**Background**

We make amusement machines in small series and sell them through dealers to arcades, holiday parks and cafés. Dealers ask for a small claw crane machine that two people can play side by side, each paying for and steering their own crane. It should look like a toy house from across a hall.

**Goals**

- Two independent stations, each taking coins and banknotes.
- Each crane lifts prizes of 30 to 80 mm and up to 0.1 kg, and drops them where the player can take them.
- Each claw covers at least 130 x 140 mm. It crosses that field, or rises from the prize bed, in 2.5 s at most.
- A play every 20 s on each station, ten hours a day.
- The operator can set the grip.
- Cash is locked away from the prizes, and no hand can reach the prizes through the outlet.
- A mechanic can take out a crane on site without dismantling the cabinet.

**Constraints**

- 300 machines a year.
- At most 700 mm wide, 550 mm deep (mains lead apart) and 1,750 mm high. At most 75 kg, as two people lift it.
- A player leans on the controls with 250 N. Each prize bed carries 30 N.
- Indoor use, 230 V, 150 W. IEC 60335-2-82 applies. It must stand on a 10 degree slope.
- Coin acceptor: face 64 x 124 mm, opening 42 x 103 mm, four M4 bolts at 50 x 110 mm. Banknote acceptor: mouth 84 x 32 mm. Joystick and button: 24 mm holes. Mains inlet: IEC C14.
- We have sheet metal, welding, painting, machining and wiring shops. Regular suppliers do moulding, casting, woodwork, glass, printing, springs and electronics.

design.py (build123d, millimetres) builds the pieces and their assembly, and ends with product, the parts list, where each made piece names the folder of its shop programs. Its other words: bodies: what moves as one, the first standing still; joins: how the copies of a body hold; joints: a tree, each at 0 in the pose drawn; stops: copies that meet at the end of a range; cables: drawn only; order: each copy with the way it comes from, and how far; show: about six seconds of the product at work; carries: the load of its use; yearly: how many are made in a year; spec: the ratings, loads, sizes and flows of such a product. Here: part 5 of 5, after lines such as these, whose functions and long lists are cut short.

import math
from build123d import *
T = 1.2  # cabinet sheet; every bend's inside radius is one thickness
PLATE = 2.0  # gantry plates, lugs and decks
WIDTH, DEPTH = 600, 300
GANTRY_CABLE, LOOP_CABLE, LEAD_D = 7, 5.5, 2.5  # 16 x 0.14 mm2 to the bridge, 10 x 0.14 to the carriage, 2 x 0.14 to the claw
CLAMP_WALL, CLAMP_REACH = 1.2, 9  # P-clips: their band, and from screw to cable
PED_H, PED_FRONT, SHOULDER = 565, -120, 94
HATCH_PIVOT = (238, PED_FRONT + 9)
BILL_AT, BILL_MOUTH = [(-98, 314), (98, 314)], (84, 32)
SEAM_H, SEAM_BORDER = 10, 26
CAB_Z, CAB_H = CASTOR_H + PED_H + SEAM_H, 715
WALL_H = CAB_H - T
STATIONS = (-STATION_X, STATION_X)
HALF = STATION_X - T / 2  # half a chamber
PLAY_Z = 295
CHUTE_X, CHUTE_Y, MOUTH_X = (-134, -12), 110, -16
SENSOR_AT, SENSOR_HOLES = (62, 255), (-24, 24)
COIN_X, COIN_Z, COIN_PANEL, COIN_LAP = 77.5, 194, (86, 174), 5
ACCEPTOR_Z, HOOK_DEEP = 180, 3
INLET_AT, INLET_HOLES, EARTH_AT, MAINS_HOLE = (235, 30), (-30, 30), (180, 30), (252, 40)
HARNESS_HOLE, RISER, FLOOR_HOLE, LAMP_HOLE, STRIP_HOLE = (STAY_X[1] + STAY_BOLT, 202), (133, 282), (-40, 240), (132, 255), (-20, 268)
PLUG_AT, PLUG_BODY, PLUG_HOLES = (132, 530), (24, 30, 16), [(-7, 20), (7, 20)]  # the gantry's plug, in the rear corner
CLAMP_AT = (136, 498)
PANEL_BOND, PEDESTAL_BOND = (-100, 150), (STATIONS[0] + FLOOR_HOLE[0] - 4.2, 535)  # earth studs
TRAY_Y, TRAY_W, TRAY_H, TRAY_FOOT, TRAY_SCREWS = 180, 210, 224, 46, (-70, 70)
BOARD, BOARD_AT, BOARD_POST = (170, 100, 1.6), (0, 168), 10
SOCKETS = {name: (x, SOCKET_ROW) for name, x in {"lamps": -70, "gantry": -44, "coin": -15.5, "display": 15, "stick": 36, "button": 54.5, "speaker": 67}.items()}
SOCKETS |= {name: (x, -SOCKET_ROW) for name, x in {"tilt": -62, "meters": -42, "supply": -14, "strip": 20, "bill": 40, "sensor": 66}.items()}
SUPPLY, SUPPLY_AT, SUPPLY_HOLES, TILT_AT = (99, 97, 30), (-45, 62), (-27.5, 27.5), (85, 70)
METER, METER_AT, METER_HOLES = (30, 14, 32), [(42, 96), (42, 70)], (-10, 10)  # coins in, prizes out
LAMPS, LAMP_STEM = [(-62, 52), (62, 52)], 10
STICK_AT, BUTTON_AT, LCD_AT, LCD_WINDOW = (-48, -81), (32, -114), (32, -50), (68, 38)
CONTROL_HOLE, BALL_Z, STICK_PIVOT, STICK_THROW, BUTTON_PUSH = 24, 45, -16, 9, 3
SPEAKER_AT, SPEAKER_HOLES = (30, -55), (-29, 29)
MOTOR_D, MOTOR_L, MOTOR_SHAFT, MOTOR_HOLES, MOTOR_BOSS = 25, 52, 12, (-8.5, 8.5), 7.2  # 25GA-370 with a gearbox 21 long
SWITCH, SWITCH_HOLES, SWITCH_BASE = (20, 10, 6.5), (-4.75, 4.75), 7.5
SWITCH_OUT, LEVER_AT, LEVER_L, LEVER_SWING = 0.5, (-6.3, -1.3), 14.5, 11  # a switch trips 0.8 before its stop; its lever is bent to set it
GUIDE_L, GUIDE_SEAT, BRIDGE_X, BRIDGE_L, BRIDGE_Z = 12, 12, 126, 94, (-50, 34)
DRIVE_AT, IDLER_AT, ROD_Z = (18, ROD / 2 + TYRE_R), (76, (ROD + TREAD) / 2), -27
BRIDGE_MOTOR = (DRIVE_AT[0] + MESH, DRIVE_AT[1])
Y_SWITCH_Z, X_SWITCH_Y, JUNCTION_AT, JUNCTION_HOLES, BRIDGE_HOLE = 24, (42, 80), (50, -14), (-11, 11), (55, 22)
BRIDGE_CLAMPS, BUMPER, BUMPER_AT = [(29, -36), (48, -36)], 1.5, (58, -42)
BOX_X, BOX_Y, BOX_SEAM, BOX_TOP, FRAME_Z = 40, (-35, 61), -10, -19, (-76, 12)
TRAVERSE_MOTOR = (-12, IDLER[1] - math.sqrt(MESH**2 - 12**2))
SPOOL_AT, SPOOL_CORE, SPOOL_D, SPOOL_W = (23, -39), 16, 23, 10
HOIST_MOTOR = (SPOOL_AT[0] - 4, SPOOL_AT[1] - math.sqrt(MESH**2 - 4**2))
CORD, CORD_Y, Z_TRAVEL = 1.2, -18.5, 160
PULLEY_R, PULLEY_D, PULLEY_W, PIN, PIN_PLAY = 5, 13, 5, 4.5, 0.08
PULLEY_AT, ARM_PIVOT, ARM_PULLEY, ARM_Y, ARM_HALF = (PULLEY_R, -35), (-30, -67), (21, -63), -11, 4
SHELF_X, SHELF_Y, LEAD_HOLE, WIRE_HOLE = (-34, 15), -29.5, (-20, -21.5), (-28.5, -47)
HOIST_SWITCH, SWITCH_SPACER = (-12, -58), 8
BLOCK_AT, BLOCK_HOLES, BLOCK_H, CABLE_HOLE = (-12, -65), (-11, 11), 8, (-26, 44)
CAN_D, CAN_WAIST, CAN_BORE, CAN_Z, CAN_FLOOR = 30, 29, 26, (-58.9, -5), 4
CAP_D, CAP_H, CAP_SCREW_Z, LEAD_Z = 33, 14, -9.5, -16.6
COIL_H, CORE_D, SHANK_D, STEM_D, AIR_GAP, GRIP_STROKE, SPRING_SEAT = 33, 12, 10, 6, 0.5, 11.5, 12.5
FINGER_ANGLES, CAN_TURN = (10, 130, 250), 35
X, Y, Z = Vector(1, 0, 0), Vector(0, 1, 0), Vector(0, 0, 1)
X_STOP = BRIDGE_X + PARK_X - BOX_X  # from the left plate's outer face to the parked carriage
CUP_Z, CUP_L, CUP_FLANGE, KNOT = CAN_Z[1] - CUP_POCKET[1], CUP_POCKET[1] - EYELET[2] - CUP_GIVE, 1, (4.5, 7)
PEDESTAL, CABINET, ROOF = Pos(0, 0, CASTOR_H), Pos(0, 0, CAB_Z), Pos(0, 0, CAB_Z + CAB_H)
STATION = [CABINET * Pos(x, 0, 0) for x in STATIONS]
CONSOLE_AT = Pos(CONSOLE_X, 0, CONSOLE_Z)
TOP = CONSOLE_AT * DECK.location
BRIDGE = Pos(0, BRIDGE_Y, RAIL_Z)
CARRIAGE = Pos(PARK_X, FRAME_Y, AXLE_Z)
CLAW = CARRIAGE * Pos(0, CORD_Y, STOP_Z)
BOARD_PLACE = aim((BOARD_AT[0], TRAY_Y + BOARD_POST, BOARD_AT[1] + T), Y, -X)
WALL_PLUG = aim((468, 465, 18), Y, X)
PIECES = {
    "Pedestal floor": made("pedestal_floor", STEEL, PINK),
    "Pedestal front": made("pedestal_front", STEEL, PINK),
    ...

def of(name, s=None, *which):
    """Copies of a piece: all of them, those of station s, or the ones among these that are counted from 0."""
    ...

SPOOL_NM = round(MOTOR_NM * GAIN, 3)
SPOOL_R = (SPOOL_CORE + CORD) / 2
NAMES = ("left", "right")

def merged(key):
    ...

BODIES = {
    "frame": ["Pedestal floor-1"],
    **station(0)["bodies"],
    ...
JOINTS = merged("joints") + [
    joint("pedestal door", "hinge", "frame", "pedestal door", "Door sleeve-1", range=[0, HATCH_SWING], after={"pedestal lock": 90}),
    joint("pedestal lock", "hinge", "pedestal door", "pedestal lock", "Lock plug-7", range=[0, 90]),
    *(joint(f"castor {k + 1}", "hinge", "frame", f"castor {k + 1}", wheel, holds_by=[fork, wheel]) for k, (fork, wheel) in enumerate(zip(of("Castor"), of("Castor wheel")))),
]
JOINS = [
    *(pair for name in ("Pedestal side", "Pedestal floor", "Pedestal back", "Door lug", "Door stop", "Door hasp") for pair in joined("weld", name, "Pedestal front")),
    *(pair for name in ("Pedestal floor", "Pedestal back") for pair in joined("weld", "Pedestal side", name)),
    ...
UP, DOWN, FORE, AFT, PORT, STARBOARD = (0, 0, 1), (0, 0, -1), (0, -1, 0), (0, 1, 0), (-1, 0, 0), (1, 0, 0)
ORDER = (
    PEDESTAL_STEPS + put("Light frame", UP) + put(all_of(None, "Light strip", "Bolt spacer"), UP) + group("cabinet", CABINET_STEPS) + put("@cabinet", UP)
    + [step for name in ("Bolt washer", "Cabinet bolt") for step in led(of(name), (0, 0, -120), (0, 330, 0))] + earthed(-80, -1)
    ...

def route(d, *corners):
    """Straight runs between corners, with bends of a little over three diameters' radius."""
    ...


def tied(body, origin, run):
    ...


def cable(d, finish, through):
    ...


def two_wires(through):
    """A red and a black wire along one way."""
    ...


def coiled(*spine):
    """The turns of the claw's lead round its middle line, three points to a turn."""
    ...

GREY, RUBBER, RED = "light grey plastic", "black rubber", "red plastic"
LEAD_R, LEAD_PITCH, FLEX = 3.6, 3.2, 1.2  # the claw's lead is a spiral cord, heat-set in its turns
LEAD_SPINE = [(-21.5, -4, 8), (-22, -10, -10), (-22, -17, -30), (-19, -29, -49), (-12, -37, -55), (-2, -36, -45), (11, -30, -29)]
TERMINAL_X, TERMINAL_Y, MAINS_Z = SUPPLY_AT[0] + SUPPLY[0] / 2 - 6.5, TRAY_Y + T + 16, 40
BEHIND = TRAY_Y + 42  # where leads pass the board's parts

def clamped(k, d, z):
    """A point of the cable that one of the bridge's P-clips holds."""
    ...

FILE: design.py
def gantry_cables(s):
    """Hoist cord, the loop to the carriage, and the leads on bridge and carriage."""
    on = lambda body, origin: lambda run: tied(f"{NAMES[s]} {body}", STATION[s] * origin, run)
    bridge, carriage, arm, claw = on("bridge", BRIDGE), on("carriage", CARRIAGE), on("slack arm", CARRIAGE), on("claw", CLAW)
    rim = lambda p, dx, dz: (p[0] + dx, CORD_Y, p[1] + dz)
    cord = carriage([(rim(SPOOL_AT, SPOOL_R, 0), DOWN)]) + arm([(rim(ARM_PULLEY, PULLEY_R, 0), DOWN), (rim(ARM_PULLEY, 0, -PULLEY_R), PORT), (rim(ARM_PULLEY, -PULLEY_R, 0), UP)])
    cord += carriage([(rim(PULLEY_AT, PULLEY_R, 0), UP), (rim(PULLEY_AT, 0, PULLEY_R), PORT), (rim(PULLEY_AT, -PULLEY_R, 0), DOWN)]) + claw([((0, 0, 0), DOWN), ((0, 0, CUP_Z + KNOT[1]), DOWN)])

    def twin(body, corners):
        """A red and a black wire side by side; corners(k) ends on the first or the second terminal."""
        return [cable(FLEX, finish, body(route(FLEX, *corners(k)))) for k, finish in enumerate((RED, RUBBER))]

    def across(k, dy, dz):
        y, z = BRIDGE_HOLE[0] + dy + (k - 0.5) * FLEX, BRIDGE_HOLE[1] + dz
        return (out + 1, y, JUNCTION_AT[1] + 5), (out + 1, y, z), (inside, y, z)

    out, inside, pins = BRIDGE_X + 4, BRIDGE_X - 14, SWITCH_OUT + SWITCH[1] + 3
    switch_x, left_z = BRIDGE_X - PLATE - SWITCH[2] / 2, BRIDGE_Z[0] + PLATE + SWITCH[2] / 2
    motor_x, left_x, (my, mz) = PLATE + MOTOR_L + 2 - BRIDGE_X, X_STOP - pins - BRIDGE_X + 0.5, BRIDGE_MOTOR
    leads = twin(bridge, lambda k: [*across(k, -1.3, -1)[:2], (motor_x + 30, BRIDGE_HOLE[0] - 2 + k, mz + 3), *((x, my + MOTOR_HOLES[k], mz) for x in (motor_x + 12, motor_x))])
    leads += twin(bridge, lambda k: [*across(k, -1.3, 1), (inside, 12, Y_SWITCH_Z + 4 + 6 * k), (switch_x, pins - GUIDE_L, Y_SWITCH_Z + 8 * k)])
    leads += twin(bridge, lambda k: [*across(k, 1.3, 1), (switch_x, BRIDGE_L - pins, Y_SWITCH_Z + 8 * k)])
    leads += twin(bridge, lambda k: [*across(k, 1.3, -1)[:2], *((left_x, BRIDGE_HOLE[0] + 1 + k, z) for z in (mz + 3, ROD_Z)), (left_x, X_SWITCH_Y[0] + 8 * k, left_z + 1)])
    right_x, right_z = BRIDGE_X - PLATE - BUMPER + pins, BRIDGE_Z[0] - SWITCH[2] / 2
    leads += twin(bridge, lambda k: [(out + 3, JUNCTION_AT[0] + 14 + k * FLEX, JUNCTION_AT[1] - 5), *((right_x + 5, X_SWITCH_Y[1] + 8 * k - 8, z) for z in (right_z + 14, right_z)), (right_x, X_SWITCH_Y[1] + 8 * k - 8, right_z)])

    face, (bx, bz), (wx, wz), back = PLATE + BLOCK_H, BLOCK_AT, WIRE_HOLE, PLATE + MOTOR_L + 2.3
    loop = bridge([(clamped(1, LOOP_CABLE, z), DOWN) for z in (JUNCTION_AT[1] - 5, BRIDGE_Z[0])])
    loop += carriage([((CABLE_HOLE[0] + 22, CABLE_HOLE[1], FRAME_Z[0] - 26), PORT), *route(LOOP_CABLE, (*CABLE_HOLE, FRAME_Z[0] - 6), (*CABLE_HOLE, bz + 12), (bx - 2, face, bz + 3))])
    through = lambda dx, dz: [(bx - 6.5, face, bz + dz), (bx - 6.5, face + 12, bz + dz), (wx + dx, face + 12, wz + dz)]
    for (x, z), dx in ((TRAVERSE_MOTOR, 2), (HOIST_MOTOR, 5.5)):
        leads += twin(carriage, lambda k: [(bx + dx + k, face, bz), (bx + dx + k, back, bz), (x + MOTOR_HOLES[k], back, z)])
    for dx, y in ((1.3, -SWITCH[2] / 2), (-1.3, -1.5 * SWITCH[2] - SWITCH_SPACER)):
        leads += twin(carriage, lambda k: [*through(dx, 0.8 + k * FLEX), (wx + dx, y - 2 - 2 * k, wz + 1.5), (HOIST_SWITCH[0] - 8.3 + 8 * k, y - 0.5, HOIST_SWITCH[1] + pins - 1)])
    turns, mouth = coiled(*LEAD_SPINE), Vector(0, -1, 0).rotate(Axis.Z, CAN_TURN)
    hanging = 3 * len(turns) // 5
    lead = carriage(route(FLEX, *through(0, -1.6), (wx, LEAD_HOLE[1], wz - 1.6), (*LEAD_HOLE, wz - 20), (*LEAD_HOLE, FRAME_Z[0] - 1))) + on("carriage", CLAW)(turns[:hanging])
    lead += claw(turns[hanging:] + [(mouth * r + Z * LEAD_Z, -mouth) for r in (CAN_D / 2 + 4, CAN_BORE / 2 - 3)])
    return [cable(CORD, "white plastic", cord), cable(LOOP_CABLE, GREY, loop), cable(LEAD_D, RUBBER, lead), *leads]

def station_cables(s):
    """What leaves a station's board, and what feeds it."""
    frame = lambda run: tied("frame", STATION[s], run)
    at = lambda origin, *local: tuple((origin * Pos(*local)).position)

    def leaves(name, d, *rest):
        x, y, z = at(BOARD_PLACE, *SOCKETS[name], BOARD[2])
        return frame(route(d, (x, y, z), (x, BEHIND, z), *((x, *p) if len(p) == 2 else p for p in rest)))

    def over(name, d, finish, *rest):
        return cable(d, finish, leaves(name, d, (BEHIND, TRAY_H + 22), (TRAY_Y - 15, TRAY_H + 22), *rest))

    def console(name, dx, dz, *rest):
        x, z = HARNESS_HOLE[0] + dx, HARNESS_HOLE[1] + dz
        return over(name, 3.5, GREY, (x, CHUTE_Y + 20, TRAY_H + 22), (x, 40, z), (x, -22, z), *rest)

    (rx, ry), plug_z, wall = RISER, PLUG_AT[1] - PLUG_BODY[1] / 2, 4.5 - HALF
    harness = leaves("gantry", GANTRY_CABLE, *((rx + 5, ry + 4.5, z) for z in (TRAY_H, plug_z)))
    # The gantry cable hangs in a U between two P-clips; its legs are 57 apart with the bridge at the back.
    gantry = frame([((CLAMP_AT[0] - CLAMP_REACH, DEPTH - T - CLAMP_WALL - GANTRY_CABLE / 2, z), DOWN) for z in (plug_z, CLAMP_AT[1] - 8)])
    gantry += tied(f"{NAMES[s]} bridge", STATION[s] * BRIDGE, [(clamped(0, GANTRY_CABLE, z), UP) for z in (BRIDGE_Z[0], JUNCTION_AT[1] - 5)])
    (near, lamp_y), (far, _), loft = LAMPS[1], LAMPS[0], CAB_H + 26
    corner = [(rx - 3, ry + 7, z) for z in (TRAY_H + 10, PLAY_Z + 15)] + [(rx, DEPTH - 3.5, PLAY_Z + 35)] + [(HALF - 2.2, DEPTH - 3.5, z) for z in (PLAY_Z + 60, WALL_H - 4.5)]
    lamps = leaves("lamps", 2, *corner, (*LAMP_HOLE, WALL_H - 4.5), (*LAMP_HOLE, loft), (near + 1.4, lamp_y, loft), (near + 1.4, lamp_y, WALL_H + LAMP_STEM))
    bill_x, bill_top, hinge = BILL_AT[s][0], BILL_AT[s][1] + 33, HATCH_PIVOT[0] - 50 - 8 * s
    bill = leaves("bill", 4, (*FLOOR_HOLE, 60), (*FLOOR_HOLE, -60)) + tied("frame", PEDESTAL, [((hinge, 60, PED_H - 80), FORE), ((hinge, 20, PED_H - 120), DOWN)])
    bill += tied("pedestal door", PEDESTAL, route(4, (hinge, PED_FRONT + 40, bill_top - 40), (hinge, PED_FRONT + 40, bill_top + 30 + 6 * s), (bill_x, PED_FRONT + 40, bill_top + 30 + 6 * s), (bill_x, PED_FRONT + 40, bill_top)))
    supply_z = SUPPLY_AT[1] + 22
    return [
        *two_wires(leaves("supply", 2, (TERMINAL_X, BEHIND, supply_z), (TERMINAL_X, TERMINAL_Y, supply_z))),
        cable(GANTRY_CABLE, GREY, harness),
        cable(GANTRY_CABLE, GREY, gantry),
        *(cable(2.5, GREY, leaves("meters", 2.5, *((x + METER[0] / 2 + 10, y, z) for y in (BEHIND, TRAY_Y + 12)), (x + METER[0] / 2, TRAY_Y + 12, z))) for x, z in METER_AT),
        *two_wires(lamps),
        *two_wires(frame(route(2, (near - 1.4, lamp_y, WALL_H + LAMP_STEM), (near - 1.4, lamp_y, loft), (far, lamp_y, loft), (far, lamp_y, WALL_H + LAMP_STEM)))),
        cable(4, GREY, bill),
        *two_wires(leaves("tilt", 2, (TILT_AT[0], BEHIND, TILT_AT[1]), (TILT_AT[0], TRAY_Y + T + 12, TILT_AT[1]))),
        cable(3, GREY, leaves("sensor", 3, (wall, BEHIND, SENSOR_AT[1]), (wall, *SENSOR_AT), (CHUTE_X[0], *SENSOR_AT))),
        over("coin", 3.5, GREY, (COIN_X, TRAY_Y - 45, ACCEPTOR_Z + 35), (COIN_X, 105 - T, ACCEPTOR_Z + 35)),
        console("display", -2.2, 2.2, at(TOP, LCD_AT[0] + 18, LCD_AT[1], -40), at(TOP, LCD_AT[0] + 18, LCD_AT[1], -PLATE - 10)),
        console("stick", -2.2, -2.2, at(TOP, STICK_AT[0] + 60, STICK_AT[1], -26), at(TOP, STICK_AT[0] + 28, STICK_AT[1], -26)),
        console("button", 2.2, 2.2, at(TOP, BUTTON_AT[0] + 36, BUTTON_AT[1], -36), at(TOP, BUTTON_AT[0] + 9, BUTTON_AT[1], -36)),
        console("speaker", 2.2, -2.2, at(CONSOLE_AT, SPEAKER_AT[0] + 36, SPEAKER_AT[1], T + 16), at(CONSOLE_AT, SPEAKER_AT[0] + 15, SPEAKER_AT[1], T + 16)),
        *(two_wires(leaves("strip", 2, (*STRIP_HOLE, 90), (*STRIP_HOLE, 2.5 - SEAM_H))) if s == 0 else []),
    ] + gantry_cables(s)


def mains_cables():
    """The earth leads turn inward from their tags, below the cut edge of the service openings."""
    frame, (x, z), back = lambda run: tied("frame", CABINET, run), INLET_AT, DEPTH - 28
    left, right = (s + TERMINAL_X for s in STATIONS)
    bond = lambda *corners: cable(2.5, "green plastic", frame(route(2.5, *corners)))
    wall, tag, above, below = DEPTH - 3, EARTH_AT[1] + 14, PANEL_BOND[1] - 14, PEDESTAL_BOND[1] - 14 - PED_H - SEAM_H
    hanging = [((x - 10, DEPTH + 34, CAB_Z + z), AFT), ((285, 362, 590), (0.4, 0, -1)), ((352, 375, 346), (0.3, 0.1, -1)), ((410, 390, 192), (0.4, 0.15, -1)), (WALL_PLUG.position, AFT)]
    return [
        cable(7, RUBBER, tied("frame", Pos(), hanging)),
        cable(5, RUBBER, frame(route(5, (x + 12, back, MAINS_Z), (x + 12, *MAINS_HOLE), (left, *MAINS_HOLE), (left, TERMINAL_Y, MAINS_Z)))),
        cable(5, RUBBER, frame(route(5, (x, back, z - 6), (x, BEHIND + 8, z - 6), (right, BEHIND + 8, MAINS_Z), (right, TERMINAL_Y, MAINS_Z)))),
        bond(*((x - 18, y, MAINS_Z) for y in (back, back - 12)), *((EARTH_AT[0], *p) for p in ((back - 12, tag + 12), (wall, tag + 12), (wall, tag)))),
        bond(*((PEDESTAL_BOND[0], *p) for p in ((wall, tag), (wall, tag + 12), (FLOOR_HOLE[1], tag + 12), (FLOOR_HOLE[1], below - 12), (wall, below - 12), (wall, below)))),
        *(bond(*((s + PANEL_BOND[0], *p) for p in ((wall, tag), (wall, tag + 12), (wall - 60, tag + 12), (wall - 60, above - 12), (wall + T, above - 12), (wall + T, above)))) for s in STATIONS),
    ]


# Earth: the inlet's has a stud of its own on the cabinet; the pedestal and both service panels are bonded by leads, the supplies by their
# third core. Consoles, doors and roof hold nothing above 24 V.
# Rails, per station: 230 V from the switched, fused inlet, in sheathed three-core cable, to a supply of 24 V 3.1 A;
# on the board, converters make 12 V 2 A and 5 V 1 A from it. The inlet's switch cuts all drives; there is no other stop button.
#   gantry cable, 16 cores, by the corner plug to the junction on the bridge, and 10 cores on to the carriage's terminal block:
#     bridge, traverse and hoist motors, 24 V 0.12 A (0.4 A stalled): one DRV8871 each, limited to 1.4 A against a shorted loop
#     claw coil, 24 V 1.5 A, in series with its thermal cut-out: MOSFET with flyback diode, through the coiled lead
#     front, back, left, right, landing and top switches: 5 V inputs of the ATmega644
#   stick and button cables: five 5 V inputs, and their 12 V lamps on a MOSFET; display cable: 5 V and three serial lines; speaker cable: MOSFET
#   coin and bill cables: 12 V, a pulse input, and an inhibit line that refuses money after a tilt or fault; sensor cable: 12 V and a pulse input
#   meter cables: 12 V and a MOSFET each; tilt cable: 5 V input; lamp and strip cables: 24 V, 0.2 A each
# Behind the service panel's lock, a trimmer sets the grip, and a button opens the menu for price, play time and volume.
# A play: the drop ends at the landing switch, or after 1.6 s with 100 of cord still on the spool; the hoist takes up 3 before the claw shuts.
# The coil has full current for 0.4 s and is then chopped to the grip that is set, 9 W for plush toys and 20 W at most: 50 to 94 J a play. The board keeps its mean
# under 5.4 W by holding back the next play, which it needs to do only when plays at the strongest grip follow within 18 s. A motor that doesn't reach its switch is timed out.
CABLES = mains_cables() + station_cables(0) + station_cables(1)


def both(**moves):
    """The same joints of the left and the right station."""
    return {f"{name} {joint_}": pair[s] for joint_, pair in moves.items() for s, name in enumerate(NAMES)}


STEER = lambda angle: {f"{name} stick.{turn}": angle for name in NAMES for turn in ("tilt", "lean")}
SHOW = [
    {"light": True, "seconds": 0.3},
    {"move": both(bridge=(105, 110), carriage=(104, 108)) | STEER(6), "seconds": 1.3},
    {"move": both(button=(BUTTON_PUSH, BUTTON_PUSH)) | STEER(0), "seconds": 0.3},
    {"move": both(spool=(640, 690), button=(0, 0)), "seconds": 1.1},
    {"move": both(grip=(GRIP_STROKE, GRIP_STROKE)), "seconds": 0.4},
    {"move": both(spool=(0, 0)), "seconds": 1.1},
    {"move": both(bridge=(0, 0), carriage=(0, 0)), "seconds": 1.3},
    {"move": both(grip=(0, 0)), "seconds": 0.4},
]

product = {
    "name": "Twin mini claw crane",
    "yearly": 300,
    "pieces": PIECES,
    "bodies": BODIES,
    "joins": JOINS,
    "joints": JOINTS,
    **{key: merged(key) for key in ("couples", "followers", "loops", "springs", "drives", "tools")},
    "stops": merged("stops") + [{"joint": "pedestal door", "at": 0, "between": ["Pedestal door-1", "Door stop-1"]}],
    "cables": CABLES,
    "order": ORDER,
    "show": SHOW,
    "carries": [{"on": of("Play floor", s), "newtons": 30} for s in range(2)] + [{"on": of("Console top", s), "newtons": 250} for s in range(2)],
    "spec": {
        "grams": 66000,
        "volts": 230,
        "watts": 150,
        "work": [{"drive": f"{name} spool", "by": "motor", "out": f"{name} hoist", "travel": Z_TRAVEL - 1, "newtons": 6, "rated": 1000 * SPOOL_NM} for name in NAMES],
    },
}
